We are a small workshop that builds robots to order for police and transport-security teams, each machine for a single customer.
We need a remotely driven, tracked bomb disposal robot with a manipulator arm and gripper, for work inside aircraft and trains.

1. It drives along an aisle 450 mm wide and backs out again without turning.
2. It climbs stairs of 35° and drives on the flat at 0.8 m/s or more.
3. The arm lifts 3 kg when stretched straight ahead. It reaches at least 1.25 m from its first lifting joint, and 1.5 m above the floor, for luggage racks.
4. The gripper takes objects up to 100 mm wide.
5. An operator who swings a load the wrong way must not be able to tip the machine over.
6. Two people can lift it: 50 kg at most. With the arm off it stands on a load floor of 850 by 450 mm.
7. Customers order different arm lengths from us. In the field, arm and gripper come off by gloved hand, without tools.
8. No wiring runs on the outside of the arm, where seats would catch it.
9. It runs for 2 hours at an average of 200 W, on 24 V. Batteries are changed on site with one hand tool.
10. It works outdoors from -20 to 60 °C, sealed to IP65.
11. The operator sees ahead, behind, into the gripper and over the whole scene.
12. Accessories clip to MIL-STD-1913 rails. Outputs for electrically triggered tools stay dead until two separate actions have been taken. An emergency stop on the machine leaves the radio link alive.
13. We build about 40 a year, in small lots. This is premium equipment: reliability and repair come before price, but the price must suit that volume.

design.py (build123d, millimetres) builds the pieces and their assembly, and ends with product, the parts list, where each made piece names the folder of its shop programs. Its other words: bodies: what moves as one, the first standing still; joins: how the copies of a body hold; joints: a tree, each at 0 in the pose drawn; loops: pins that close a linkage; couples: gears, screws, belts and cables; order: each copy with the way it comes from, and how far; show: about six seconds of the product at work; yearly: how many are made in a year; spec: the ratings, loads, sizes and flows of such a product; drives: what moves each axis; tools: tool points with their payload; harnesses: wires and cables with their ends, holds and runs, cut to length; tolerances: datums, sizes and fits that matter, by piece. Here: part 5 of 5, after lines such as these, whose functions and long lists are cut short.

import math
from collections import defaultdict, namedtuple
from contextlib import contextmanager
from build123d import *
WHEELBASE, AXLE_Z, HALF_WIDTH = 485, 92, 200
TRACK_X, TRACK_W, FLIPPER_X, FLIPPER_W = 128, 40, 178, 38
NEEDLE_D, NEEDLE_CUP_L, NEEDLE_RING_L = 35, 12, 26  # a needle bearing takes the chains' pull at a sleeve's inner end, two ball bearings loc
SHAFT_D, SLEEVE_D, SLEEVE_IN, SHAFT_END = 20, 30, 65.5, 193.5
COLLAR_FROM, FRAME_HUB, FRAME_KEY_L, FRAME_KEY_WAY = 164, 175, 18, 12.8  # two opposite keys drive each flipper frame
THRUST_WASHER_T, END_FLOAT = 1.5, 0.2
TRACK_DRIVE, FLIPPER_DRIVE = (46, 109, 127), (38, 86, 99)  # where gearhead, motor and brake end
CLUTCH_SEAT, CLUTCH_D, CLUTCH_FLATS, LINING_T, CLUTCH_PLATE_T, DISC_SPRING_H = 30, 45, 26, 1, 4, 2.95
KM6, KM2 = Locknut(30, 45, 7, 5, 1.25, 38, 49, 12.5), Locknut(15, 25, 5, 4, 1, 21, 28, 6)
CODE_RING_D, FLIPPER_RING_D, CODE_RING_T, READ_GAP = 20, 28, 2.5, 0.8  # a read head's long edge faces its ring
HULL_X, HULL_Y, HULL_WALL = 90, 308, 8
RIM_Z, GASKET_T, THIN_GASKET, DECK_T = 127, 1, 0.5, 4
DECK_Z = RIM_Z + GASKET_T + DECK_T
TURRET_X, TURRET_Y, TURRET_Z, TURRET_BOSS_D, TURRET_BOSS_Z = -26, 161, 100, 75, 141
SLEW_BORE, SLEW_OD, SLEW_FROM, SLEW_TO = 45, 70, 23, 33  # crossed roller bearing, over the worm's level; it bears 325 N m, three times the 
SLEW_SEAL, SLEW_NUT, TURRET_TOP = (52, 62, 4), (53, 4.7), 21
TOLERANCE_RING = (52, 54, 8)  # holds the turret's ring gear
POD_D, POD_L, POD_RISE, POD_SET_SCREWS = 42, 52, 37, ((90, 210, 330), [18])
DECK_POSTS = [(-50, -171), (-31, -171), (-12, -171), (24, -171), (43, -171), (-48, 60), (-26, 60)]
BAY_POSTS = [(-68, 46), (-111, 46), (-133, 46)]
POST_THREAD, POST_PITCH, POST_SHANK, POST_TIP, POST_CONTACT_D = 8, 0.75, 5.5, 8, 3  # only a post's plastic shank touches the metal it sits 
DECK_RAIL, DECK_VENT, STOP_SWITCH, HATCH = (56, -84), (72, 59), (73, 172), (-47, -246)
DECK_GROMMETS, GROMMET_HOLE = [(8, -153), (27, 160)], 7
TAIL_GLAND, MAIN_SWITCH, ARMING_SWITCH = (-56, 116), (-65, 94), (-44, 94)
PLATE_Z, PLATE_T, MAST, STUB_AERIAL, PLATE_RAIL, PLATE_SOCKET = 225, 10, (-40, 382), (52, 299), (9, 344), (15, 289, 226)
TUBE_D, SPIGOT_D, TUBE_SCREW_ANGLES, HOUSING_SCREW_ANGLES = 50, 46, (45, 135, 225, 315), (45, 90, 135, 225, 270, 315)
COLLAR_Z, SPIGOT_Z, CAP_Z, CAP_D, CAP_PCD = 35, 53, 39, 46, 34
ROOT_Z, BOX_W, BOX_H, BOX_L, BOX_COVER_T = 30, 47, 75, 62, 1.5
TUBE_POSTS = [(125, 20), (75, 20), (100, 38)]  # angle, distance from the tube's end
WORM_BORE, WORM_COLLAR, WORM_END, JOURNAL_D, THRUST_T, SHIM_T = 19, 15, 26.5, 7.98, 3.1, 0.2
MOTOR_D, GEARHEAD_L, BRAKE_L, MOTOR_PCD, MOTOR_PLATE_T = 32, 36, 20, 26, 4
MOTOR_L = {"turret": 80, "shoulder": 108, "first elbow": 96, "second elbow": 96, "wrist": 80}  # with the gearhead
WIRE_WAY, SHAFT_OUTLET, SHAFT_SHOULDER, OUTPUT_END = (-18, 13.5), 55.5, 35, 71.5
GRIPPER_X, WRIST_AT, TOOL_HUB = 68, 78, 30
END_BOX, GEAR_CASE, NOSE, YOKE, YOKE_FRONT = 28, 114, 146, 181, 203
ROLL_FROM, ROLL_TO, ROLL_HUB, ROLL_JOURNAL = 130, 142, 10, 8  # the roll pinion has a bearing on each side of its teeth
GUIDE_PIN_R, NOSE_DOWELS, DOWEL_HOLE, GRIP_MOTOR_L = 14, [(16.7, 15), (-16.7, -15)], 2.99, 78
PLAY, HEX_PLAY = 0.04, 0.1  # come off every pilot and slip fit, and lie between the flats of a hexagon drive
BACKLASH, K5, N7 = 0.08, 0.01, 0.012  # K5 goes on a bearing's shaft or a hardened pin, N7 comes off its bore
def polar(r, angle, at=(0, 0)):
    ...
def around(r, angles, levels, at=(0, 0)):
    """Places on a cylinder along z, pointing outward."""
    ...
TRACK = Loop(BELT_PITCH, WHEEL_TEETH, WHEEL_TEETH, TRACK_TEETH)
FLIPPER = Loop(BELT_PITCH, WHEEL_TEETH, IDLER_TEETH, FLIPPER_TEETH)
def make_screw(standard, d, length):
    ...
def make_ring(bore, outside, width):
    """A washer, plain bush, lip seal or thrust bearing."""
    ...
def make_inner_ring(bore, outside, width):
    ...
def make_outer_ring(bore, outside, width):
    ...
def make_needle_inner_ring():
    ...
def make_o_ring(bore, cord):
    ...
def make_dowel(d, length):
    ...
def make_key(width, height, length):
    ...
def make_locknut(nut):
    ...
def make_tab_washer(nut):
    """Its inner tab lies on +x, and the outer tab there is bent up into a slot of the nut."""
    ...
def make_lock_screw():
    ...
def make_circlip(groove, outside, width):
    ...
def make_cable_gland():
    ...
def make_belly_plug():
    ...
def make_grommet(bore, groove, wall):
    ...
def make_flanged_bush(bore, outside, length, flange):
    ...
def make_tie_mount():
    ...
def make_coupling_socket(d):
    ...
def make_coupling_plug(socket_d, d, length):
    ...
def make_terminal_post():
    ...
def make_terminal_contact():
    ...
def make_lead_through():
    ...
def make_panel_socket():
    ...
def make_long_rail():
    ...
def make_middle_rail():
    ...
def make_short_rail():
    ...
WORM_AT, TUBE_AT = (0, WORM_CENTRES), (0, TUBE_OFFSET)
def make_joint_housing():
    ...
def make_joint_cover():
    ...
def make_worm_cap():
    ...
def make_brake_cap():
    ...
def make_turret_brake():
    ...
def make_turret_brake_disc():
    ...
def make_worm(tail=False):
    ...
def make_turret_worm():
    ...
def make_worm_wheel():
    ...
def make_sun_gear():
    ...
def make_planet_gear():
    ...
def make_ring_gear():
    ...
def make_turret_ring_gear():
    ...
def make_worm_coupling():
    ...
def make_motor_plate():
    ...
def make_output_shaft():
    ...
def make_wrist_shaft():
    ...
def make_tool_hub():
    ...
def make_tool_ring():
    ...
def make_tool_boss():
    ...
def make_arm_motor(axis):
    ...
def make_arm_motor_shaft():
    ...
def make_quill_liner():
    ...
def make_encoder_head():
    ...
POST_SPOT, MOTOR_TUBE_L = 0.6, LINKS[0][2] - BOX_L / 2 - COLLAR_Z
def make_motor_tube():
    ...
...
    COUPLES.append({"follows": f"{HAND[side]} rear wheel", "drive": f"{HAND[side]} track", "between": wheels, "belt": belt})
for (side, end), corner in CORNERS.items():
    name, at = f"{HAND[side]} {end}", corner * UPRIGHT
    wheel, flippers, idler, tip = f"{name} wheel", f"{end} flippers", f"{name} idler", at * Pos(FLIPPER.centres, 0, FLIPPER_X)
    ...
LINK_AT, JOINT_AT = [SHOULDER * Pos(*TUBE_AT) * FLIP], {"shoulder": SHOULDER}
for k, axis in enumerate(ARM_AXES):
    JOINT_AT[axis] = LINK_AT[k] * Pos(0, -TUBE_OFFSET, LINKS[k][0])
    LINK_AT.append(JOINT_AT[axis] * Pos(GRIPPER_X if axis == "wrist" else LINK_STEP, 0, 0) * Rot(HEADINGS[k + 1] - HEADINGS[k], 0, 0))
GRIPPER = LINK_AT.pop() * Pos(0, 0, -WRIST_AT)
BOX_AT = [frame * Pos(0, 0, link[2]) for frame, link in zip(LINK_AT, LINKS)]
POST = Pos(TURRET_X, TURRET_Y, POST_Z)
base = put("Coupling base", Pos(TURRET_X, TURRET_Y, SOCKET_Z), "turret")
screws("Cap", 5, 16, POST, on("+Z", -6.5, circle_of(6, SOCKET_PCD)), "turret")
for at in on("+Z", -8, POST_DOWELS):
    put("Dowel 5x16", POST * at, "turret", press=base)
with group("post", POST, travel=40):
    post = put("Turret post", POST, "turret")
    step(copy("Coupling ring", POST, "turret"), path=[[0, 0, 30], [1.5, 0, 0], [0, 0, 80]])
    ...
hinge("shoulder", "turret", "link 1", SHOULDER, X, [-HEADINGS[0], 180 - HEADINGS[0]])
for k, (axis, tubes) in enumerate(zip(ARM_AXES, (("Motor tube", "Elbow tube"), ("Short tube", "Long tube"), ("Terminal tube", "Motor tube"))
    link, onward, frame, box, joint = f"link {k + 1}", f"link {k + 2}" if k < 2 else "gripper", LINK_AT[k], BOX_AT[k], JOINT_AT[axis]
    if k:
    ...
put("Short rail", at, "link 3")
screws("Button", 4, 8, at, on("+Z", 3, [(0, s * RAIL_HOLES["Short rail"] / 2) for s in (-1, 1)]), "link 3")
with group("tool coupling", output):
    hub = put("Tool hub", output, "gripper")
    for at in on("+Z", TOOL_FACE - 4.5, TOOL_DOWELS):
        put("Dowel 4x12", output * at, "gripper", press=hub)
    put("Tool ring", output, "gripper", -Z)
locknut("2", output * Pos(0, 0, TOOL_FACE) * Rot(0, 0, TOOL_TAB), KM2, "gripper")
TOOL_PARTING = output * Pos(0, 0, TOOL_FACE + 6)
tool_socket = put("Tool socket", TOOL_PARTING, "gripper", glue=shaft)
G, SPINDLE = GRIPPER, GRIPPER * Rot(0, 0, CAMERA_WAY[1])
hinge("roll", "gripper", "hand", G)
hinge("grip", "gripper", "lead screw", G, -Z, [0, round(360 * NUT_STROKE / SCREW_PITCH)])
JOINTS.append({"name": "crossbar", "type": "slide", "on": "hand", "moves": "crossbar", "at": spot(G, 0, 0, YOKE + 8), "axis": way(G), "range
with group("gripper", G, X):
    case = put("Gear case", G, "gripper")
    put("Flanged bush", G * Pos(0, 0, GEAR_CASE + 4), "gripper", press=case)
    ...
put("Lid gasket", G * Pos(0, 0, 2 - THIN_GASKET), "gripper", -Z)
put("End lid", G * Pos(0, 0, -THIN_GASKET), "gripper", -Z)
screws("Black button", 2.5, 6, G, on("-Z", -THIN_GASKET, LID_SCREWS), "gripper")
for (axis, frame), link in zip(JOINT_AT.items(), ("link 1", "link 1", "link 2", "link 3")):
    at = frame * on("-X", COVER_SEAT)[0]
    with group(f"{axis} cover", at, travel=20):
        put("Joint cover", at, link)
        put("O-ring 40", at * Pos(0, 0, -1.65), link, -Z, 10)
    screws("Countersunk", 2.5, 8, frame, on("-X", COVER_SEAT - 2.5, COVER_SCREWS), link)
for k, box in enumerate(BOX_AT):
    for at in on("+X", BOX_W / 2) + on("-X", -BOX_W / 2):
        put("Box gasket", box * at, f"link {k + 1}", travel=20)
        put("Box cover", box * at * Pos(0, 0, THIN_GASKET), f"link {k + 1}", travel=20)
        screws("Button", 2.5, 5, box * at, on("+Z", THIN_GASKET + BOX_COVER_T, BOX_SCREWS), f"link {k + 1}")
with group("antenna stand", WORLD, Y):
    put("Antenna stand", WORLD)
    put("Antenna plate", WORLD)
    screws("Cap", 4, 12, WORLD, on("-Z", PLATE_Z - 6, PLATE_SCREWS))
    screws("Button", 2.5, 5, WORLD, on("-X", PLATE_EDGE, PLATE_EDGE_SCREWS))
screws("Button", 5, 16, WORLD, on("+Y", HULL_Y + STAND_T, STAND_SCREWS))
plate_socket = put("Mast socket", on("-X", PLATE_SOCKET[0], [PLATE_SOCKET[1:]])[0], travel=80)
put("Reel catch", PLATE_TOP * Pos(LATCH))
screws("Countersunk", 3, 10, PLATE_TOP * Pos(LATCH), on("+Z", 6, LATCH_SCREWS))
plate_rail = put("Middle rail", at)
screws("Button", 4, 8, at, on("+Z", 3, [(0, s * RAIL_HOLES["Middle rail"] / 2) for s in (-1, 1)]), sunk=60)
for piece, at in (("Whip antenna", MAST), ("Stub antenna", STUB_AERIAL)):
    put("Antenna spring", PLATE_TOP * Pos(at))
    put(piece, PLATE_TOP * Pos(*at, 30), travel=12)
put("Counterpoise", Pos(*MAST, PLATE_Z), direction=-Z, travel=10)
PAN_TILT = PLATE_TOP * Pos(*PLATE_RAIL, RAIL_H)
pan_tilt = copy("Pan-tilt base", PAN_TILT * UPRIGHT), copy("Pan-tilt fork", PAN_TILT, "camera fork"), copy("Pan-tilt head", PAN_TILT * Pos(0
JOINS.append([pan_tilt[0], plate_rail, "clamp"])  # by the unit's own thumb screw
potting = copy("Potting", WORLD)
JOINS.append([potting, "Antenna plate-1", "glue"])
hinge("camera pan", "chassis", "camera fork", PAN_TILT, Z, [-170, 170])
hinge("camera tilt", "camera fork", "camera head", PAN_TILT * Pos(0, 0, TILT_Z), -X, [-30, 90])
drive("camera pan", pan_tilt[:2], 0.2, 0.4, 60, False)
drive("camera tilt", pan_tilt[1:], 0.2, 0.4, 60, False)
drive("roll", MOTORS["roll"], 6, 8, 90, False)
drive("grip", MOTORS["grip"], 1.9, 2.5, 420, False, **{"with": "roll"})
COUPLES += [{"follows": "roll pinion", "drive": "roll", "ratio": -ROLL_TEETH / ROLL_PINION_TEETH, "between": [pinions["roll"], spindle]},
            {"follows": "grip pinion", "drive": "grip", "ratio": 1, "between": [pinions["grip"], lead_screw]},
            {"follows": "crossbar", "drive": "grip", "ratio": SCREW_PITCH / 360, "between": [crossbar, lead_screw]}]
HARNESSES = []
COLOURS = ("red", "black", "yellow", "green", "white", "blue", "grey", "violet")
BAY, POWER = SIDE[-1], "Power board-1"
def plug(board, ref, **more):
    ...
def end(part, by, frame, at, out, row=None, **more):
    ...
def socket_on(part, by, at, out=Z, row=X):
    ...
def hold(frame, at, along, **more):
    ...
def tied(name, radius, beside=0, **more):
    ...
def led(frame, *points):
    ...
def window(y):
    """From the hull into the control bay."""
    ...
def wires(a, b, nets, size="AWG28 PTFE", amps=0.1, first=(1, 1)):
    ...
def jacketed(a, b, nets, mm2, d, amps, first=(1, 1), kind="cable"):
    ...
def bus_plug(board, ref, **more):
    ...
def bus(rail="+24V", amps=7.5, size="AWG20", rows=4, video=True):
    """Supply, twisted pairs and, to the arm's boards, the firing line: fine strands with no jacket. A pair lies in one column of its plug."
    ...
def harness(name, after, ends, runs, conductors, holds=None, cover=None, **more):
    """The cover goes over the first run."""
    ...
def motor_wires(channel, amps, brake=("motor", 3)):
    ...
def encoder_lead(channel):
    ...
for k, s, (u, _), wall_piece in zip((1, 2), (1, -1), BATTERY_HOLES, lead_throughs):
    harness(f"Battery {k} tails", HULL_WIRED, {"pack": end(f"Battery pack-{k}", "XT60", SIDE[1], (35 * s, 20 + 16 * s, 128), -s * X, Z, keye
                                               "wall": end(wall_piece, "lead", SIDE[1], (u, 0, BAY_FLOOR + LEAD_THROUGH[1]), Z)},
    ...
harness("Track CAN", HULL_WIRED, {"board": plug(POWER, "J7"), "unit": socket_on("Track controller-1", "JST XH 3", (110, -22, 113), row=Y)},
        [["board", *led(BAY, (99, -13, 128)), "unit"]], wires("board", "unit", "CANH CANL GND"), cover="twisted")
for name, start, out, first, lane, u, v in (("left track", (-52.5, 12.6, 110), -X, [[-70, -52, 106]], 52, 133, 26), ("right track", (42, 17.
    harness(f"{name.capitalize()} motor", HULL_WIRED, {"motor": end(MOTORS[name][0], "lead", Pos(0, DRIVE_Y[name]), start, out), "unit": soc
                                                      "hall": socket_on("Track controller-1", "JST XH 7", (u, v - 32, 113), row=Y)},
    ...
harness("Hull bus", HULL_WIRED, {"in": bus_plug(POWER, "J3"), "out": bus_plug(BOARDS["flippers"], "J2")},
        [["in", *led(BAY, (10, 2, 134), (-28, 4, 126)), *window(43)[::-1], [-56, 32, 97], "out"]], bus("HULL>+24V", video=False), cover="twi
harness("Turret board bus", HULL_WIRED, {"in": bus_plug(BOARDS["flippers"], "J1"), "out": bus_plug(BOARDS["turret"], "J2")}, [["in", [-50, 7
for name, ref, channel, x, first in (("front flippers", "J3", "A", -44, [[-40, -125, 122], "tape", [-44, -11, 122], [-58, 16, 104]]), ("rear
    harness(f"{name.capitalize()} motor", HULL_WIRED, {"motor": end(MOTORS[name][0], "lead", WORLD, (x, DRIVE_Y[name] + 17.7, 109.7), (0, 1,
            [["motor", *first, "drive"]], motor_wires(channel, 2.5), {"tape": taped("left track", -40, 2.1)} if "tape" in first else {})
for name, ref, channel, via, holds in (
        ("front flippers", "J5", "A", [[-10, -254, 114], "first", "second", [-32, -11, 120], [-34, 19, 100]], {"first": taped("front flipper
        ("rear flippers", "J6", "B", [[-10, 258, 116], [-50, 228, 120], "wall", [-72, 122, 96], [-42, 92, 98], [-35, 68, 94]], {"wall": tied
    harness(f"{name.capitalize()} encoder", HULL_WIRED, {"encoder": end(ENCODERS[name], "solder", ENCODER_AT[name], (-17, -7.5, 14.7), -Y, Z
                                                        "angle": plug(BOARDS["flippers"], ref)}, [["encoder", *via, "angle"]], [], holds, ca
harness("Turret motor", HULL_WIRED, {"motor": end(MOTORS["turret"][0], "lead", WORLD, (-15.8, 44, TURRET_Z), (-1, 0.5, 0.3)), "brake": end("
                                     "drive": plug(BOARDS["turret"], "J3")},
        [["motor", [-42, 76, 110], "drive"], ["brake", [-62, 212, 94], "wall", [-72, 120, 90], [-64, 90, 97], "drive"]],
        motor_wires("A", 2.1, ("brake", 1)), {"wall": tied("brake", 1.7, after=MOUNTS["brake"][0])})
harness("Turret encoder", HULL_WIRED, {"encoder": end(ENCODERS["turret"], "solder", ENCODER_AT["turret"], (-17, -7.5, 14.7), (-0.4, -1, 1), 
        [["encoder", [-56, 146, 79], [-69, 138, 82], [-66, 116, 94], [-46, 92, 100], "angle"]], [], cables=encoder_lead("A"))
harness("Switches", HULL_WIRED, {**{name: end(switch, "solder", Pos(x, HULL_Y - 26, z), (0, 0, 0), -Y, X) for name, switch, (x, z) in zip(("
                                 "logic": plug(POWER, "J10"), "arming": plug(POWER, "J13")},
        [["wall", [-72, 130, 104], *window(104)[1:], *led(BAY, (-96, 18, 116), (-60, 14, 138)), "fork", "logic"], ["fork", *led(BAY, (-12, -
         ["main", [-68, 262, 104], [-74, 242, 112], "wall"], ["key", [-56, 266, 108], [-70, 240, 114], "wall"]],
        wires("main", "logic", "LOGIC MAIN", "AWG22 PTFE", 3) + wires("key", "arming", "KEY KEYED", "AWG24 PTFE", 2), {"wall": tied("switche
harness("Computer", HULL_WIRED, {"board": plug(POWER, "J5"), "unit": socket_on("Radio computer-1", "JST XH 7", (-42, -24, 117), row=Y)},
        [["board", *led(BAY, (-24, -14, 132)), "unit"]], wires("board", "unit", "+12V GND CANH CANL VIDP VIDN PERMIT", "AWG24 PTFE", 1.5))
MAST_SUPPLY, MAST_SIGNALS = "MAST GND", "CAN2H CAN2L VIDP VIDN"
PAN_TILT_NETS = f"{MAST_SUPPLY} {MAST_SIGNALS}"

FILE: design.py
def coaxes(start):
    return [{"kind": "coax", "d": 1.4, "from": start, "to": to} for to in ("uhf", "video")]


# One round cable holds the six cores and both coaxes, so that the tail gland seals on it; its jacket ends inside the hull.
harness("Aerial lead", HULL_WIRED,
        {"unit": socket_on("Radio computer-1", "JST PH 4", (-112, -16, 117)), "uhf": socket_on("Radio computer-1", "SMA", (-126, -4, 108), Y), "video": socket_on("Radio computer-1", "SMA", (-140, -4, 108), Y),
         "supply": plug(POWER, "J14"), "jacket": hold(WORLD, (-76.6, 212, 120.5), -Y, by="strip"), "socket": end(plate_socket, "push-pull", Pos(PLATE_SOCKET), (-MAST_SOCKET_L, 0, 0), -X)},
        [["jacket", [-70, 122, 114], *window(98)[1:], "fork", *led(BAY, (-110, -4, 134)), "unit"], ["socket", [-66, 296, 212], [-64, 322, 172], [-57, 352, 132], "gland", "wall", "jacket"],
         ["fork", *led(BAY, (-108, 24, 130), (-122, 30, 120)), "uhf"], ["fork", *led(BAY, (-124, 32, 128)), "video"], ["fork", *led(BAY, (-84, 28, 122), (-24, 42, 118)), "supply"]],
        wires("jacket", "supply", MAST_SUPPLY, amps=0.35) + wires("jacket", "unit", MAST_SIGNALS, first=(3, 1)),
        {"gland": hold(WORLD, (TAIL_GLAND[0], HULL_Y + 12, TAIL_GLAND[1]), Y, by=tail_gland), "wall": tied("aerials", 2.2), "fork": hold(BAY, (-102, 13, 112), Z)}, "sleeve",
        cables=jacketed("socket", "jacket", PAN_TILT_NETS, 0.08, 4.2, 0.35, kind="hybrid cable") + coaxes("jacket"))

# ---------------------------------------------------------------- deck
DECK_ON, ON_BENCH, POST_NETS = "@deck", "@camera pod 2", "POST1 POST2 GND POST3 GND POST4 GND".split()

harness("Deck posts and stop button", DECK_ON,
        {**{f"p{k + 1}": end(deck_posts[k], "solder", Pos(x, y, DECK_Z + 1 - POST_TIP), (0, math.copysign(POST_CONTACT_D / 2, -y), 0), (0, -y, -abs(y) / 4)) for k, (x, y) in enumerate(DECK_POSTS)},
         "button": end("Stop button-1", "lead", Pos(STOP_SWITCH), (0, -7, 121), -Y), "posts": plug(POWER, "J8"), "stop": plug(POWER, "J6")},
        [*[[f"p{k}", "front"] for k in range(1, 6)], ["front", "middle", [-20, 48, 121], "join", *window(79), *led(BAY, (-72, 8, 124)), "fork", *led(BAY, (10, -28, 136)), "posts"], ["fork", *led(BAY, (-32, 30, 114), (-8, 44, 118)), "stop"],
         ["p6", "join"], ["p7", "join"], ["button", [68, 135, 124], [45, 95, 124], [0, 76, 124], "join"]],
        [[net, f"p{k + 1}.1", f"posts.{k + 1}", f"AWG24 PTFE {COLOURS[k]}", 2] for k, net in enumerate(POST_NETS)] + wires("button", "stop", "LOGIC STOP", "AWG24 PTFE", 0.2),
        {"front": tied("posts", 1.5, after=ON_BENCH), "middle": tied("deck", 1.5, after=ON_BENCH), "join": hold(WORLD, (-58, 78, 114), (-1, 0.2, -0.5)), "fork": hold(BAY, (-54, 0, 132), X)})
for k, (name, inside, lane) in enumerate((("front camera", [[6, -140, 122], [4, -100, 122]], 86), ("rear camera", [[27, 146, 117]], 92))):
    grommet = Pos(*DECK_GROMMETS[k], DECK_Z)
    harness(name.capitalize(), DECK_ON, {"camera": end(f"Camera module-{k + 1}", "lead", POD_AT[k], (0, 0, 0), -Z), "unit": socket_on("Radio computer-1", "JST PH 4", (-70 - 20 * k, -20, 117))},
            [["camera", "gland", *led(POD_AT[k], (0, -2, -60)), "grommet", *inside, "deck", [0, 30 + 62 * k, 124], [-40, lane, 116], *window(lane), *led(BAY, (-lane, 2, 128)), "unit"]],
            [], {"gland": hold(POD_AT[k], (0, 0, -POD_L / 2 - 12), Z, by=f"Cable gland-{k + 2}"),
                 "grommet": hold(grommet, (0, 0, -2), Z, by=f"Grommet 4-{k + 1}"), "deck": tied(name, 2.2, after=ON_BENCH)},
            cables=jacketed("camera", "unit", "+12V GND VIDP VIDN", 0.14, 4, 0.15, kind="twisted pair cable"))
harness("Bay posts", bay_posts[-1], {**{f"p{k + 1}": end(post, "solder", BAY, (*at, HULL_X + POST_TIP), Z) for k, (post, at) in enumerate(zip(bay_posts, BAY_POSTS))}, "board": plug(POWER, "J9")},
        [["p1", "fork", *led(BAY, (-30, 0, 141), (4, -30, 130)), "board"], ["p2", "fork"], ["p3", "fork"]],
        [[net, f"p{k + 1}.1", f"board.{k + 1}", f"AWG24 PTFE {COLOURS[k]}", 2] for k, net in enumerate(("POST5", "POST6", "GND"))], {"fork": hold(BAY, (-56, 34, 137), (1, -1, 0.3))})
harness("Antenna plate", pan_tilt[0],
        {"socket": end(plate_socket, "solder", Pos(PLATE_SOCKET), (6, 0, -1), (1, 0, -0.6), Y, pitch=1), "camera": end(pan_tilt[0], "lead", PAN_TILT, (15, 0, 5), X),
         "uhf": end("Antenna spring-1", "lead", Pos(*MAST, PLATE_Z), (4, 0, 0), (0.6, -0.3, -1)), "video": end("Antenna spring-2", "lead", Pos(*STUB_AERIAL, PLATE_Z), (3.5, 0, 0), -Z)},
        [["socket", "fork", [52, 330, 210], [62, 342, 235], [44, 344, 250], "camera"], ["fork", [24, 346, 212], [-20, 372, 213], "uhf"], ["fork", [50, 314, 196], "video"]],
        [], {"fork": hold(WORLD, (38, 300, 207), (0.3, 1, -0.4))}, cables=jacketed("socket", "camera", PAN_TILT_NETS, 0.08, 3, 0.35) + coaxes("socket"))

# ---------------------------------------------------------------- arm
ARM_WIRED = "@gripper"
# Each bus lies untwisted at the middle of its joint's range, and is clamped there. It twists in the lined quill: 170 degrees on 75 mm
# at an elbow, 180 on 71 at the turret. That is 2280 and 2540 degrees a metre; its supply wires bear 2550, its pairs 4400.
harness("Turret bus", HULL_WIRED, {"in": bus_plug(POWER, "J4"), "out": end(arm_socket, "lead", ARM_PARTING, (0, 0, -10), -Z)},
        [["in", *led(BAY, (8, -8, 136), (-50, 6, 124)), *window(70)[::-1], [-72, 92, 90], [-75, 122, 82], "wall", *led(Pos(TURRET_X, TURRET_Y), (-42, 4, 70), (-12, 1, 61), (0, 0, 71), (0, 0, 88)), "out"]],
        bus("ARM"), {"wall": tied("arm", 2)}, "twisted")
harness("Gripper bus", ARM_WIRED, {"in": end(tool_plug, "lead", G, (-14, 0, WRIST_AT), (1, 0, -0.7)), "out": plug(BOARDS["gripper"], "J1")},
        [["in", *led(G, (-8, 0, 60), (-6, 0, 34), (-4, 0, 18), (-5, -4, 5)), "out"]], bus("+24V", 2, "AWG24", 3), cover="twisted")
# A joint's bus goes through its shaft with bare contacts while both ends of the way lie open; the housings go on afterwards.
for k, (axis, frame) in enumerate(JOINT_AT.items()):
    link, s = max(k - 1, 0), 1 if k else -1
    board, box = BOARDS[f"link {link + 1}"], BOX_AT[link]
    bus_socket, drive_plug, angle_plug, channel = ("J2", "J3", "J5", "A") if k else ("J1", "J4", "J6", "B")
    holds = {"motor": hold(frame, (*polar(18, 225, WORM_AT), -125), Z, tie=MOTORS[axis][0], after=ENCODERS[axis]), "fork": hold(frame, (-18.5, 13, -12), Z)}
    lines = bus("TOOL", 2, "AWG24", 3) if axis == "wrist" else bus()
    if axis == "shoulder":
        far, onward = end(arm_plug, "lead", ARM_PARTING, (0, 0, 14), Z), [*led(frame, (48, 0, 0)), *led(POST, (0, 0, POST_H - 12))]
    elif axis == "wrist":
        far, onward = end(tool_socket, "lead", TOOL_PARTING, (0, 0, -10), -Z), []
    else:
        far, holds["far"] = bus_plug(BOARDS[f"link {k + 1}"], "J1", after=ARM_WIRED), hold(LINK_AT[k], (0, 0, 17), Z, by=f"Cable bush-{k}", after=f"Cable bush-{k}")
        onward = [*led(frame, (48, 0, 0)), *led(LINK_AT[k], (0, 0, 7)), "far", *led(BOX_AT[k], (8, 0, -42), (13, 0, -27))]
    harness(f"{axis.capitalize()} bus", THREADED.get(axis, tool_socket),
            {"in": bus_plug(board, bus_socket, after=ARM_WIRED), "out": far, "angle": plug(board, angle_plug, after=ARM_WIRED), "encoder": end(ENCODERS[axis], "solder", frame, (-17, 7.5, 14.7), (0, 1, -1), Z, pitch=1)},
            [["in", *led(box, (13, 0, 27 * s), (0, -8 * s, 38 * s)), *led(frame, (-11, 11, -162)), "motor", *led(frame, (*WIRE_WAY, -60), (*WIRE_WAY, -30)), "fork",
              *led(frame, (-22.5, 6, -3), (-16, 0, 0), (10, 0, 0)), *onward, "out"], ["fork", "encoder"], ["angle", *led(box, (4, -10, 27 * s)), *led(frame, (-13, 15, -174)), "motor"]],
            lines, holds, "twisted", cables=encoder_lead(channel))
    harness(f"{axis.capitalize()} motor", ARM_WIRED, {"motor": end(MOTORS[axis][0], "lead", frame, (9, 17, -SPIGOT_Z - MOTOR_PLATE_T - MOTOR_L[axis]), -Z), "drive": plug(board, drive_plug)},
            [["motor", *led(box, (10, 6, 36 * s), (15, 11, 23 * s)), "drive"]], motor_wires(channel, round(WORM_DRIVES[axis][0] / 24, 1)))
harness("Arm posts", ARM_WIRED, {**{f"p{k + 1}": end(post, "solder", LINK_AT[2] * around(TUBE_D / 2 - POST_SPOT - POST_TIP, [angle], [ROOT_Z + z])[0], (0, 0, 0), (-1, 0, -0.5), after=post)
                                    for k, (post, (angle, z)) in enumerate(zip(arm_posts, TUBE_POSTS))}, "board": plug(BOARDS["link 3"], "J4")},
        [["p1", "fork", *led(BOX_AT[2], (10, 11, -24)), "board"], ["p2", "fork"], ["p3", "fork"]],
        [[net, f"p{k + 1}.1", f"board.{k + 1}", f"AWG24 PTFE {COLOURS[k]}", 2] for k, net in enumerate(("POST1", "GND", "POST2"))], {"fork": hold(BOX_AT[2], (4, 5, -46), Z)})

# ---------------------------------------------------------------- gripper
for axis, ref, s, x in (("grip", "J2", 1, 0), ("roll", "J3", -1, 3)):
    mark = axis[0].upper()
    harness(f"{axis.capitalize()} motor", ARM_WIRED, {"motor": end(MOTORS[axis][0], "lead", G, (0, 8 * s, GEAR_CASE - GRIP_MOTOR_L), -Z), "board": plug(BOARDS["gripper"], ref)},
            [["motor", *led(G, (x, 1, 19), (1.6 * x, 4 + x, 6)), "board"]], wires("motor", "board", f"M1_{mark} M2_{mark} +3V3 GND CLK_{mark} DATA_{mark}", "AWG26 PTFE", 1))
harness("Accessory socket", ARM_WIRED, {"socket": end(gripper_socket, "lead", G, (-14, 0, 42), (1, 0, -0.5)), "board": plug(BOARDS["gripper"], "J5")},
        [["socket", *led(G, (-6, 2, 19), (-8, 5, 6)), "board"]], wires("socket", "board", "AUX GND CANH CANL", "AWG26 PTFE", 0.5))
CAMERA_WIRES = wires("a", "b", "AUX GND VIDP VIDN", "AWG30 PTFE", 0.07)
harness("Slip ring", ARM_WIRED, {"a": end(slip_ring[1], "lead", G, (14.5, 0, 147.5), -Z), "b": plug(BOARDS["gripper"], "J4")},
        [["a", *led(G, (15, 0, 136), (14, 0, 122), (11, 0, 112), (10, 0, 60), (6, -1, 19), (7, -5, 6)), "b"]], CAMERA_WIRES)
harness("Gripper camera", "Camera shell-1", {"a": end(slip_ring[0], "lead", SPINDLE, (10, 0, 152), (-0.6, 0, 1)), "b": end(gripper_camera, "JST SH 4", SPINDLE, (-6, 0, YOKE_FRONT + 33), -Z, Y, fitted_in_place=True)},
        [["a", *led(SPINDLE, (8.2, 0, 173), (11.5, 0, 178), (15, 0, 183), (15, 0, 199), (14, 0, 207), (9, 6, 214), (-4, 9, 218)), "b"]], CAMERA_WIRES)


def from_the_ground(joints, body="chassis"):
    """The joints in the order of their tree."""
    return [j for first in joints if first["on"] == body for j in [first] + from_the_ground(joints, first["moves"])]


def copies(piece, shape):
    return [at * shape for at in PLACES[piece]]


if __name__ == "__main__":
    assembly = Compound(children=[
        *copies("Hull", make_hull()),  # Hull
        *copies("Stub axle", make_stub_axle()),  # Stub axle
        *copies("Bearing 6806 inner ring", make_inner_ring(30, 42, 7)),  # Bearing 6806 inner ring
        *copies("Bearing 6806 outer ring", make_outer_ring(30, 42, 7)),  # Bearing 6806 outer ring
        *copies("Needle cup 35", make_ring(NEEDLE_D + PLAY, 42, NEEDLE_CUP_L)),  # Needle cup 35
        *copies("Needle inner ring 35", make_needle_inner_ring()),  # Needle inner ring 35
        *copies("Shaft seal 32", make_ring(32, 42, 4)),  # Shaft seal 32
        *copies("Wheel sleeve", make_wheel_sleeve()),  # Wheel sleeve
        *copies("Circlip 30", make_circlip(28.6, 34, 1.5)),  # Circlip 30
        *copies("Plain bush 20", make_ring(20.05, 23, 10)),  # Plain bush 20
        *copies("Bearing 6804 inner ring", make_inner_ring(20, 32, 7)),  # Bearing 6804 inner ring
        *copies("Bearing 6804 outer ring", make_outer_ring(20, 32, 7)),  # Bearing 6804 outer ring
        *copies("Shaft seal 24", make_ring(24, 32, 4)),  # Shaft seal 24
        *copies("Key 5x3x10", make_key(5, 3, 10)),  # Key 5x3x10
        *copies("Cap screw M4x12", make_screw("ISO4762", 4, 12)),  # Cap screw M4x12
        *copies("Cap screw M4x16", make_screw("ISO4762", 4, 16)),  # Cap screw M4x16
        *copies("Tension block", make_tension_block()),  # Tension block
        *copies("Button screw M4x16", make_screw("ISO7380", 4, 16)),  # Button screw M4x16
        *copies("Track sprocket", make_track_sprocket()),  # Track sprocket
        *copies("Set screw M4x5", make_screw("ISO4026", 4, 5)),  # Set screw M4x5
        *copies("Clutch hub", make_clutch_hub()),  # Clutch hub
        *copies("Clutch lining", make_ring(CLUTCH_SEAT + 0.1, CLUTCH_D, LINING_T)),  # Clutch lining
        *copies("Flipper sprocket", make_flipper_sprocket()),  # Flipper sprocket
        *copies("Clutch plate", make_clutch_plate()),  # Clutch plate
        *copies("Disc spring", make_disc_spring()),  # Disc spring
        *copies("Locknut KM6", make_locknut(KM6)),  # Locknut KM6
        *copies("Tab washer MB6", make_tab_washer(KM6)),  # Tab washer MB6
        *copies("Flipper encoder ring", make_ring(20.04, FLIPPER_RING_D, CODE_RING_T)),  # Flipper encoder ring
        *copies("Flipper shaft", make_flipper_shaft()),  # Flipper shaft
        *copies("Long half shaft", make_long_half_shaft()),  # Long half shaft
        *copies("Short half shaft", make_short_half_shaft()),  # Short half shaft
        *copies("Oldham hub", make_oldham_hub()),  # Oldham hub
        *copies("Oldham disc", make_oldham_disc()),  # Oldham disc
        *copies("Thrust washer", make_ring(20.2, 30, THRUST_WASHER_T)),  # Thrust washer
        *copies("Dowel 6x28", make_dowel(6 + K5, 28)),  # Dowel 6x28
        *copies("Belly plug", make_belly_plug()),  # Belly plug
        *copies("Encoder plate", make_encoder_plate()),  # Encoder plate
        *copies("Encoder head", make_encoder_head()),  # Encoder head
        *copies("Cap screw M2x8", make_screw("ISO4762", 2, 8)),  # Cap screw M2x8
        *copies("Button screw M3x10", make_screw("ISO7380", 3, 10)),  # Button screw M3x10
        *copies("Flipper gearmotor", make_drive_motor(*FLIPPER_DRIVE)),  # Flipper gearmotor
        *copies("Flipper gearmotor shaft", make_flipper_motor_shaft()),  # Flipper gearmotor shaft
        *copies("Motor bracket", make_motor_bracket()),  # Motor bracket
        *copies("Countersunk screw M5x16", make_screw("ISO10642", 5, 16)),  # Countersunk screw M5x16
        *copies("Duplex motor sprocket", make_duplex_motor_sprocket()),  # Duplex motor sprocket
        *copies("Set screw M4x4", make_screw("ISO4026", 4, 4)),  # Set screw M4x4
        *copies("Shaft bridge", make_shaft_bridge()),  # Shaft bridge
        *copies("Plain bush 12", make_ring(12.03, 14, 8)),  # Plain bush 12
        *copies("Cap screw M4x35", make_screw("ISO4762", 4, 35)),  # Cap screw M4x35
        *copies("Clamp strip", make_clamp_strip()),  # Clamp strip
        *copies("Button screw M5x20", make_screw("ISO7380", 5, 20)),  # Button screw M5x20
        *copies("Clamp plate", make_clamp_plate()),  # Clamp plate
        *copies("Button screw M5x16", make_screw("ISO7380", 5, 16)),  # Button screw M5x16
        *copies("Chain 26 links", make_chain("front flippers")),  # Chain 26 links
        *copies("Track gearmotor", make_drive_motor(*TRACK_DRIVE)),  # Track gearmotor
        *copies("Track gearmotor shaft", make_drive_motor_shaft()),  # Track gearmotor shaft
        *copies("Motor sprocket", make_motor_sprocket()),  # Motor sprocket
        *copies("Chain 46 links", make_chain("right track")),  # Chain 46 links
        *copies("Chain 60 links", make_chain("left track")),  # Chain 60 links
        *copies("Chain 66 links", make_chain("rear flippers")),  # Chain 66 links
        *copies("Short board spacer", make_ring(2.7, 5, 2)),  # Short board spacer
        *copies("Axis board", make_axis_board()),  # Axis board
        *copies("Cap screw M2.5x8", make_screw("ISO4762", 2.5, 8)),  # Cap screw M2.5x8
        *copies("Turret housing", make_turret_housing()),  # Turret housing
        *copies("Turret worm", make_turret_worm()),  # Turret worm
        *copies("Needle thrust bearing", make_ring(8.05, 16, THRUST_T)),  # Needle thrust bearing
        *copies("Needle bearing", make_ring(8.02, 12.02, 8)),  # Needle bearing
        *copies("Key 3x3x10", make_key(3, 3, 10)),  # Key 3x3x10
        *copies("Shim", make_ring(12, 18, SHIM_T)),  # Shim
        *copies("Brake cap", make_brake_cap()),  # Brake cap
        *copies("Button screw M3x8", make_screw("ISO7380", 3, 8)),  # Button screw M3x8
        *copies("Shaft seal 8", make_ring(8 - PLAY, 12, 3)),  # Shaft seal 8
        *copies("Turret brake", make_turret_brake()),  # Turret brake
        *copies("Turret brake disc", make_turret_brake_disc()),  # Turret brake disc
        *copies("Cap screw M3x20", make_screw("ISO4762", 3, 20)),  # Cap screw M3x20
        *copies("Worm coupling", make_worm_coupling()),  # Worm coupling
        *copies("Turret gearmotor", make_arm_motor("turret")),  # Turret gearmotor
        *copies("Turret gearmotor shaft", make_arm_motor_shaft()),  # Turret gearmotor shaft
        *copies("Motor plate", make_motor_plate()),  # Motor plate
        *copies("Countersunk screw M3x8", make_screw("ISO10642", 3, 8)),  # Countersunk screw M3x8
        *copies("Cap screw M3x10", make_screw("ISO4762", 3, 10)),  # Cap screw M3x10
        *copies("Turret ring gear", make_turret_ring_gear()),  # Turret ring gear
        *copies("Deck socket", make_deck_socket()),  # Deck socket
        *copies("Bearing ring", make_bearing_ring()),  # Bearing ring
        *copies("Shaft seal 52", make_ring(*SLEW_SEAL)),  # Shaft seal 52
        *copies("Bearing CRB4510 inner ring", make_inner_ring(SLEW_BORE, SLEW_OD, SLEW_TO - SLEW_FROM)),  # Bearing CRB4510 inner ring
        *copies("Bearing CRB4510 outer ring", make_outer_ring(SLEW_BORE, SLEW_OD, SLEW_TO - SLEW_FROM)),  # Bearing CRB4510 outer ring
        *copies("Turret nut", make_turret_nut()),  # Turret nut
        *copies("Lock screw", make_lock_screw()),  # Lock screw
        *copies("Tolerance ring", make_ring(*TOLERANCE_RING)),  # Tolerance ring
        *copies("Arm socket", make_coupling_socket(16)),  # Arm socket
        *copies("Quill liner", make_quill_liner()),  # Quill liner
        *copies("O-ring 75", make_o_ring(75, 1.5)),  # O-ring 75
        *copies("Button screw M6x12", make_screw("ISO7380", 6, 12)),  # Button screw M6x12
        *copies("Battery bay", make_battery_bay()),  # Battery bay
        *copies("Upper guide", make_upper_guide()),  # Upper guide
        *copies("Countersunk screw M4x10", make_screw("ISO10642", 4, 10)),  # Countersunk screw M4x10
        *copies("Lower guide", make_lower_guide()),  # Lower guide
        *copies("Countersunk screw M4x16", make_screw("ISO10642", 4, 16)),  # Countersunk screw M4x16
        *copies("Lead-through", make_lead_through()),  # Lead-through
        *copies("Countersunk screw M5x12", make_screw("ISO10642", 5, 12)),  # Countersunk screw M5x12
        *copies("Control bay", make_control_bay()),  # Control bay
        *copies("Board spacer", make_ring(3.2, 6, 5)),  # Board spacer
        *copies("Power board", make_power_board()),  # Power board
        *copies("Track controller", make_track_controller()),  # Track controller
        *copies("Radio computer", make_radio_computer()),  # Radio computer
        *copies("Tie mount", make_tie_mount()),  # Tie mount
        *copies("Cable gland", make_cable_gland()),  # Cable gland
        *copies("Main switch", make_rotary_switch(6)),  # Main switch
        *copies("Arming switch", make_rotary_switch(2.5)),  # Arming switch
        *copies("Nose panel", make_nose_panel()),  # Nose panel
        *copies("Button screw M4x8", make_screw("ISO7380", 4, 8)),  # Button screw M4x8
        *copies("Tow bar", make_tow_bar()),  # Tow bar
        *copies("Hexagon screw M6x20", make_screw("ISO4017", 6, 20)),  # Hexagon screw M6x20
        *copies("Deck gasket", make_deck_gasket()),  # Deck gasket
        *copies("Deck", make_deck()),  # Deck
        *copies("Terminal post", make_terminal_post()),  # Terminal post
        *copies("Terminal contact", make_terminal_contact()),  # Terminal contact

        *copies("Grommet 4", make_grommet(3.8, GROMMET_HOLE, DECK_T)),  # Grommet 4
        *copies("Button screw M4x5", make_screw("ISO7380", 4, 5)),  # Button screw M4x5
        *copies("Deck vent", make_vent(15, 16)),  # Deck vent
        *copies("Stop button", make_stop_switch()),  # Stop button
        *copies("Long rail", make_long_rail()),  # Long rail
        *copies("Pod shell", make_pod_shell()),  # Pod shell
        *copies("Camera module", make_camera_module()),  # Camera module
        *copies("Pod foot", make_pod_foot()),  # Pod foot
        *copies("Cap screw M4x10", make_screw("ISO4762", 4, 10)),  # Cap screw M4x10
        *copies("Button screw M3x12", make_screw("ISO7380", 3, 12)),  # Button screw M3x12
        *copies("Hatch gasket", make_hatch_gasket()),  # Hatch gasket
        *copies("Hatch", make_hatch()),  # Hatch
        *copies("Button screw M3x6", make_screw("ISO7380", 3, 6)),  # Button screw M3x6
        *copies("Nose guard", make_nose_guard()),  # Nose guard
        *copies("Guard tab", make_guard_tab()),  # Guard tab
        *copies("Tail bar", make_tail_bar()),  # Tail bar
        *copies("Button screw M3x16", make_screw("ISO7380", 3, 16)),  # Button screw M3x16
        *copies("Battery pack", make_battery()),  # Battery pack
        *copies("Battery door", make_battery_door()),  # Battery door
        *copies("Battery pad", make_battery_pad()),  # Battery pad
        *copies("Bay cover", make_bay_cover()),  # Bay cover
        *copies("Bay O-ring", make_bay_o_ring()),  # Bay O-ring
        *copies("Bay vent", make_vent(26, 1.8)),  # Bay vent
        *copies("Black button screw M2.5x8", make_screw("ISO7380", 2.5, 8)),  # Black button screw M2.5x8
        *copies("Main wheel", make_main_wheel()),  # Main wheel
        *copies("Main track", make_main_track()),  # Main track
        *copies("Main track cord", make_track_cord(TRACK, TRACK_W)),  # Main track cord
        *copies("Flipper wheel", make_flipper_wheel()),  # Flipper wheel
        *copies("Drive bush", make_drive_bush()),  # Drive bush
        *copies("Cap screw M5x25", make_screw("ISO4762", 5, 25)),  # Cap screw M5x25
        *copies("Seal collar", make_seal_collar()),  # Seal collar
        *copies("Key 6x6x18", make_key(6, 6, FRAME_KEY_L)),  # Key 6x6x18
        *copies("Flipper frame", make_flipper_frame()),  # Flipper frame
        *copies("Tensioner", make_tensioner()),  # Tensioner
        *copies("Bearing 688 inner ring", make_inner_ring(8, 16, 5)),  # Bearing 688 inner ring
        *copies("Bearing 688 outer ring", make_outer_ring(8, 16, 5)),  # Bearing 688 outer ring
        *copies("Idler axle", make_idler_axle()),  # Idler axle
        *copies("Tip idler", make_tip_idler()),  # Tip idler
        *copies("Black button screw M4x10", make_screw("ISO7380", 4, 10)),  # Black button screw M4x10
        *copies("Flipper track", make_flipper_track()),  # Flipper track
        *copies("Flipper track cord", make_track_cord(FLIPPER, FLIPPER_W)),  # Flipper track cord
        *copies("Flipper disc", make_flipper_disc()),  # Flipper disc
        *copies("Black countersunk screw M4x10", make_screw("ISO10642", 4, 10)),  # Black countersunk screw M4x10
        *copies("Countersunk screw M8x20", make_screw("ISO10642", 8, 20)),  # Countersunk screw M8x20
        *copies("Coupling base", make_coupling_base()),  # Coupling base
        *copies("Cap screw M5x16", make_screw("ISO4762", 5, 16)),  # Cap screw M5x16
        *copies("Dowel 5x16", make_dowel(5, 16)),  # Dowel 5x16
        *copies("Turret post", make_turret_post()),  # Turret post
        *copies("Coupling ring", make_coupling_ring()),  # Coupling ring
        *copies("Joint housing", make_joint_housing()),  # Joint housing
        *copies("Worm", make_worm()),  # Worm
        *copies("Worm cap", make_worm_cap()),  # Worm cap
        *copies("Shoulder gearmotor", make_arm_motor("shoulder")),  # Shoulder gearmotor
        *copies("Shoulder gearmotor shaft", make_arm_motor_shaft()),  # Shoulder gearmotor shaft
        *copies("Sun gear", make_sun_gear()),  # Sun gear
        *copies("Worm wheel", make_worm_wheel()),  # Worm wheel
        *copies("Flanged bush 12", make_flanged_bush(12.05, 14, 12, 20)),  # Flanged bush 12
        *copies("Ring gear", make_ring_gear()),  # Ring gear
        *copies("Output shaft", make_output_shaft()),  # Output shaft
        *copies("Bearing 6808 inner ring", make_inner_ring(40, 52, 7)),  # Bearing 6808 inner ring
        *copies("Bearing 6808 outer ring", make_outer_ring(40, 52, 7)),  # Bearing 6808 outer ring
        *copies("Dowel 6x18", make_dowel(6 + K5, 18)),  # Dowel 6x18
        *copies("Planet gear", make_planet_gear()),  # Planet gear
        *copies("Bearing 6001 inner ring", make_inner_ring(12, 28, 8)),  # Bearing 6001 inner ring
        *copies("Bearing 6001 outer ring", make_outer_ring(12, 28, 8)),  # Bearing 6001 outer ring
        *copies("Circlip 12", make_circlip(11.5, 15.5, 1)),  # Circlip 12
        *copies("Shaft seal 42", make_ring(42, 52, 4)),  # Shaft seal 42
        *copies("Encoder ring", make_ring(12.04, CODE_RING_D, CODE_RING_T)),  # Encoder ring
        *copies("Cable liner", make_ring(6.6, 8.04, 4)),  # Cable liner
        *copies("Black set screw M4x4", make_screw("ISO4026", 4, 4)),  # Black set screw M4x4
        *copies("Arm plug", make_coupling_plug(16, 16, 14)),  # Arm plug
        *copies("Post cap", make_post_cap()),  # Post cap
        *copies("Cap screw M8x30", make_screw("ISO4762", 8, 30)),  # Cap screw M8x30
        *copies("Motor tube", make_motor_tube()),  # Motor tube
        *copies("Button screw M4x6", make_screw("ISO7380", 4, 6)),  # Button screw M4x6
        *copies("Link box", make_link_box()),  # Link box
        *copies("Rail box", make_rail_box()),  # Rail box
        *copies("Cap screw M2.5x6", make_screw("ISO4762", 2.5, 6)),  # Cap screw M2.5x6
        *copies("Elbow tube", make_elbow_tube()),  # Elbow tube
        *copies("Black countersunk screw M4x8", make_screw("ISO10642", 4, 8)),  # Black countersunk screw M4x8
        *copies("First elbow gearmotor", make_arm_motor("first elbow")),  # First elbow gearmotor
        *copies("First elbow gearmotor shaft", make_arm_motor_shaft()),  # First elbow gearmotor shaft
        *copies("Root elbow", make_root_elbow()),  # Root elbow
        *copies("Cable bush", make_ring(3.1, 14, 5)),  # Cable bush
        *copies("Wide washer M8", make_ring(8.4, 24, 2)),  # Wide washer M8
        *copies("Button screw M8x12", make_screw("ISO7380", 8, 12)),  # Button screw M8x12
        *copies("Short tube", make_short_tube()),  # Short tube
        *copies("Long tube", make_long_tube()),  # Long tube
        *copies("Second elbow gearmotor", make_arm_motor("second elbow")),  # Second elbow gearmotor
        *copies("Second elbow gearmotor shaft", make_arm_motor_shaft()),  # Second elbow gearmotor shaft
        *copies("Black button screw M4x6", make_screw("ISO7380", 4, 6)),  # Black button screw M4x6
        *copies("Terminal tube", make_terminal_tube()),  # Terminal tube
        *copies("Wrist board", make_wrist_board()),  # Wrist board
        *copies("Wrist gearmotor", make_arm_motor("wrist")),  # Wrist gearmotor
        *copies("Wrist gearmotor shaft", make_arm_motor_shaft()),  # Wrist gearmotor shaft
        *copies("Wrist shaft", make_wrist_shaft()),  # Wrist shaft
        *copies("Short rail", make_short_rail()),  # Short rail
        *copies("Tool hub", make_tool_hub()),  # Tool hub
        *copies("Dowel 4x12", make_dowel(4, 12)),  # Dowel 4x12
        *copies("Tool ring", make_tool_ring()),  # Tool ring
        *copies("Locknut KM2", make_locknut(KM2)),  # Locknut KM2
        *copies("Tab washer MB2", make_tab_washer(KM2)),  # Tab washer MB2
        *copies("Tool socket", make_coupling_socket(10)),  # Tool socket
        *copies("Gear case", make_gear_case()),  # Gear case
        *copies("Flanged bush", make_flanged_bush(4, 5.5, 4, 9.5)),  # Flanged bush
        *copies("Grip gearmotor", make_grip_motor()),  # Grip gearmotor
        *copies("Grip gearmotor shaft", make_grip_motor_shaft()),  # Grip gearmotor shaft
        *copies("Gripper pinion", make_gripper_pinion()),  # Gripper pinion
        *copies("Set screw M3x3", make_screw("ISO4026", 3, 3)),  # Set screw M3x3
        *copies("Roll gearmotor", make_grip_motor()),  # Roll gearmotor
        *copies("Roll gearmotor shaft", make_grip_motor_shaft()),  # Roll gearmotor shaft
        *copies("Plain bush 10", make_ring(ROLL_HUB, ROLL_HUB + 2, 10)),  # Plain bush 10
        *copies("Roll pinion", make_roll_pinion()),  # Roll pinion
        *copies("Pinion bridge", make_pinion_bridge()),  # Pinion bridge
        *copies("Lead screw", make_lead_screw()),  # Lead screw
        *copies("Thrust bearing", make_ring(8, 16, 5)),  # Thrust bearing
        *copies("Dowel 3x8", make_dowel(3, 8)),  # Dowel 3x8
        *copies("Gripper nose", make_gripper_nose()),  # Gripper nose
        *copies("Shaft seal 35", make_ring(35, 42, 4)),  # Shaft seal 35
        *copies("Roll spindle", make_roll_spindle()),  # Roll spindle
        *copies("Plain bush 8", make_ring(8, 10, 8)),  # Plain bush 8
        *copies("Circlip 20", make_circlip(19, 23.8, 1.2)),  # Circlip 20
        *copies("Slip ring rotor", make_ring(SHAFT_D + PLAY, 25.6, 10)),  # Slip ring rotor
        *copies("Slip ring stator", make_ring(26, 38, 10)),  # Slip ring stator
        *copies("Gripper body", make_gripper_body()),  # Gripper body
        *copies("Tool plug", make_coupling_plug(10, 14, 8)),  # Tool plug
        *copies("Cap screw M3x45", make_screw("ISO4762", 3, 45)),  # Cap screw M3x45
        *copies("Yoke", make_yoke()),  # Yoke
        *copies("Dowel 4x26", make_dowel(4, 26)),  # Dowel 4x26
        *copies("Crossbar", make_crossbar()),  # Crossbar
        *copies("Jaw", make_jaw()),  # Jaw
        *copies("Jaw pad", make_jaw_pad()),  # Jaw pad
        *copies("Finger", make_finger()),  # Finger
        *copies("Guide link", make_guide_link()),  # Guide link
        *copies("Dowel 4x20", make_dowel(4, 20)),  # Dowel 4x20
        *copies("Dowel 4x32", make_dowel(4, 32)),  # Dowel 4x32
        *copies("Camera ring", make_camera_ring()),  # Camera ring
        *copies("Camera shell", make_camera_shell()),  # Camera shell
        *copies("Cap screw M2.5x12", make_screw("ISO4762", 2.5, 12)),  # Cap screw M2.5x12
        *copies("End box", make_end_box()),  # End box
        *copies("Gripper board", make_gripper_board()),  # Gripper board
        *copies("Panel socket", make_panel_socket()),  # Panel socket
        *copies("Middle rail", make_middle_rail()),  # Middle rail
        *copies("Tool boss", make_tool_boss()),  # Tool boss
        *copies("Lid gasket", make_lid_gasket()),  # Lid gasket
        *copies("End lid", make_end_lid()),  # End lid
        *copies("Black button screw M2.5x6", make_screw("ISO7380", 2.5, 6)),  # Black button screw M2.5x6
        *copies("Joint cover", make_joint_cover()),  # Joint cover
        *copies("O-ring 40", make_o_ring(40, 1.5)),  # O-ring 40
        *copies("Countersunk screw M2.5x8", make_screw("ISO10642", 2.5, 8)),  # Countersunk screw M2.5x8
        *copies("Box gasket", make_box_gasket()),  # Box gasket
        *copies("Box cover", make_box_cover()),  # Box cover
        *copies("Button screw M2.5x5", make_screw("ISO7380", 2.5, 5)),  # Button screw M2.5x5
        *copies("Antenna stand", make_antenna_stand()),  # Antenna stand
        *copies("Antenna plate", make_antenna_plate()),  # Antenna plate
        *copies("Mast socket", make_mast_socket()),  # Mast socket
        *copies("Reel catch", make_reel_catch()),  # Reel catch
        *copies("Countersunk screw M3x10", make_screw("ISO10642", 3, 10)),  # Countersunk screw M3x10
        *copies("Antenna spring", make_antenna_spring()),  # Antenna spring
        *copies("Whip antenna", make_whip_antenna()),  # Whip antenna
        *copies("Stub antenna", make_stub_antenna()),  # Stub antenna
        *copies("Counterpoise", make_counterpoise()),  # Counterpoise
        *copies("Pan-tilt base", make_pan_tilt_base()),  # Pan-tilt base
        *copies("Pan-tilt fork", make_pan_tilt_fork()),  # Pan-tilt fork
        *copies("Pan-tilt head", make_pan_tilt_head()),  # Pan-tilt head
        *copies("Potting", well()),  # Potting
    ])

product = {
    "name": "Modular tracked bomb disposal robot with four flippers, three-link arm and gripper",
    "yearly": 40,
    "pieces": PIECES,
    "bodies": dict(BODIES),
    # Seals, bushes and dowels are drawn at nominal size and sold oversize; "glue" is epoxy on the tubes, elsewhere retaining compound or a pad's own adhesive
    "joins": JOINS,
    # Ranges are the controller's, which also keeps the arm off the tracks and the mast, and within the load chart
    "joints": from_the_ground(JOINTS),
    "loops": LOOPS,
    "couples": COUPLES,
    # Each channel's current limit is set to its joint's peak; the flippers' clutches slip just above theirs
    "drives": DRIVES,
    "tools": [{"on": "Jaw-1", "at": spot(GRIPPER, 0, 0, 344), "payload_kg": 3}],
    "harnesses": HARNESSES,
    "tolerances": {"together": [["Clutch hub", "Flipper shaft"], ["Clutch hub", "Long half shaft"], ["Oldham hub", "Long half shaft"], ["Oldham hub", "Short half shaft"]]},
    "order": ORDER,
    "show": [{"move": {"left track": 360, "right track": 360, "front flippers": 80, "rear flippers": -80, "camera pan": 25}, "seconds": 1.5},
             {"move": {"shoulder": 75, "first elbow": -35, "second elbow": -45, "wrist": 45, "roll": 90, "grip": 2400, "camera tilt": -10}, "seconds": 2},
             {"move": {"grip": 900}, "seconds": 0.7},
             {"move": {"turret": 50, "shoulder": 40, "first elbow": -70, "second elbow": -60, "wrist": 95, "camera pan": 50, "camera tilt": 50}, "seconds": 2}],
    # Fixed metal faces, screws through walls and the camera lead's way through the yoke are closed with liquid gasket
    "spec": {"grams": 38500,
             "size": [2 * HALF_WIDTH, None, None], "volts": 24, "watts": 200, "ip": 65, "run_hours": 2, "use": "vehicle, outdoor", "celsius": [-20, 60]},
}
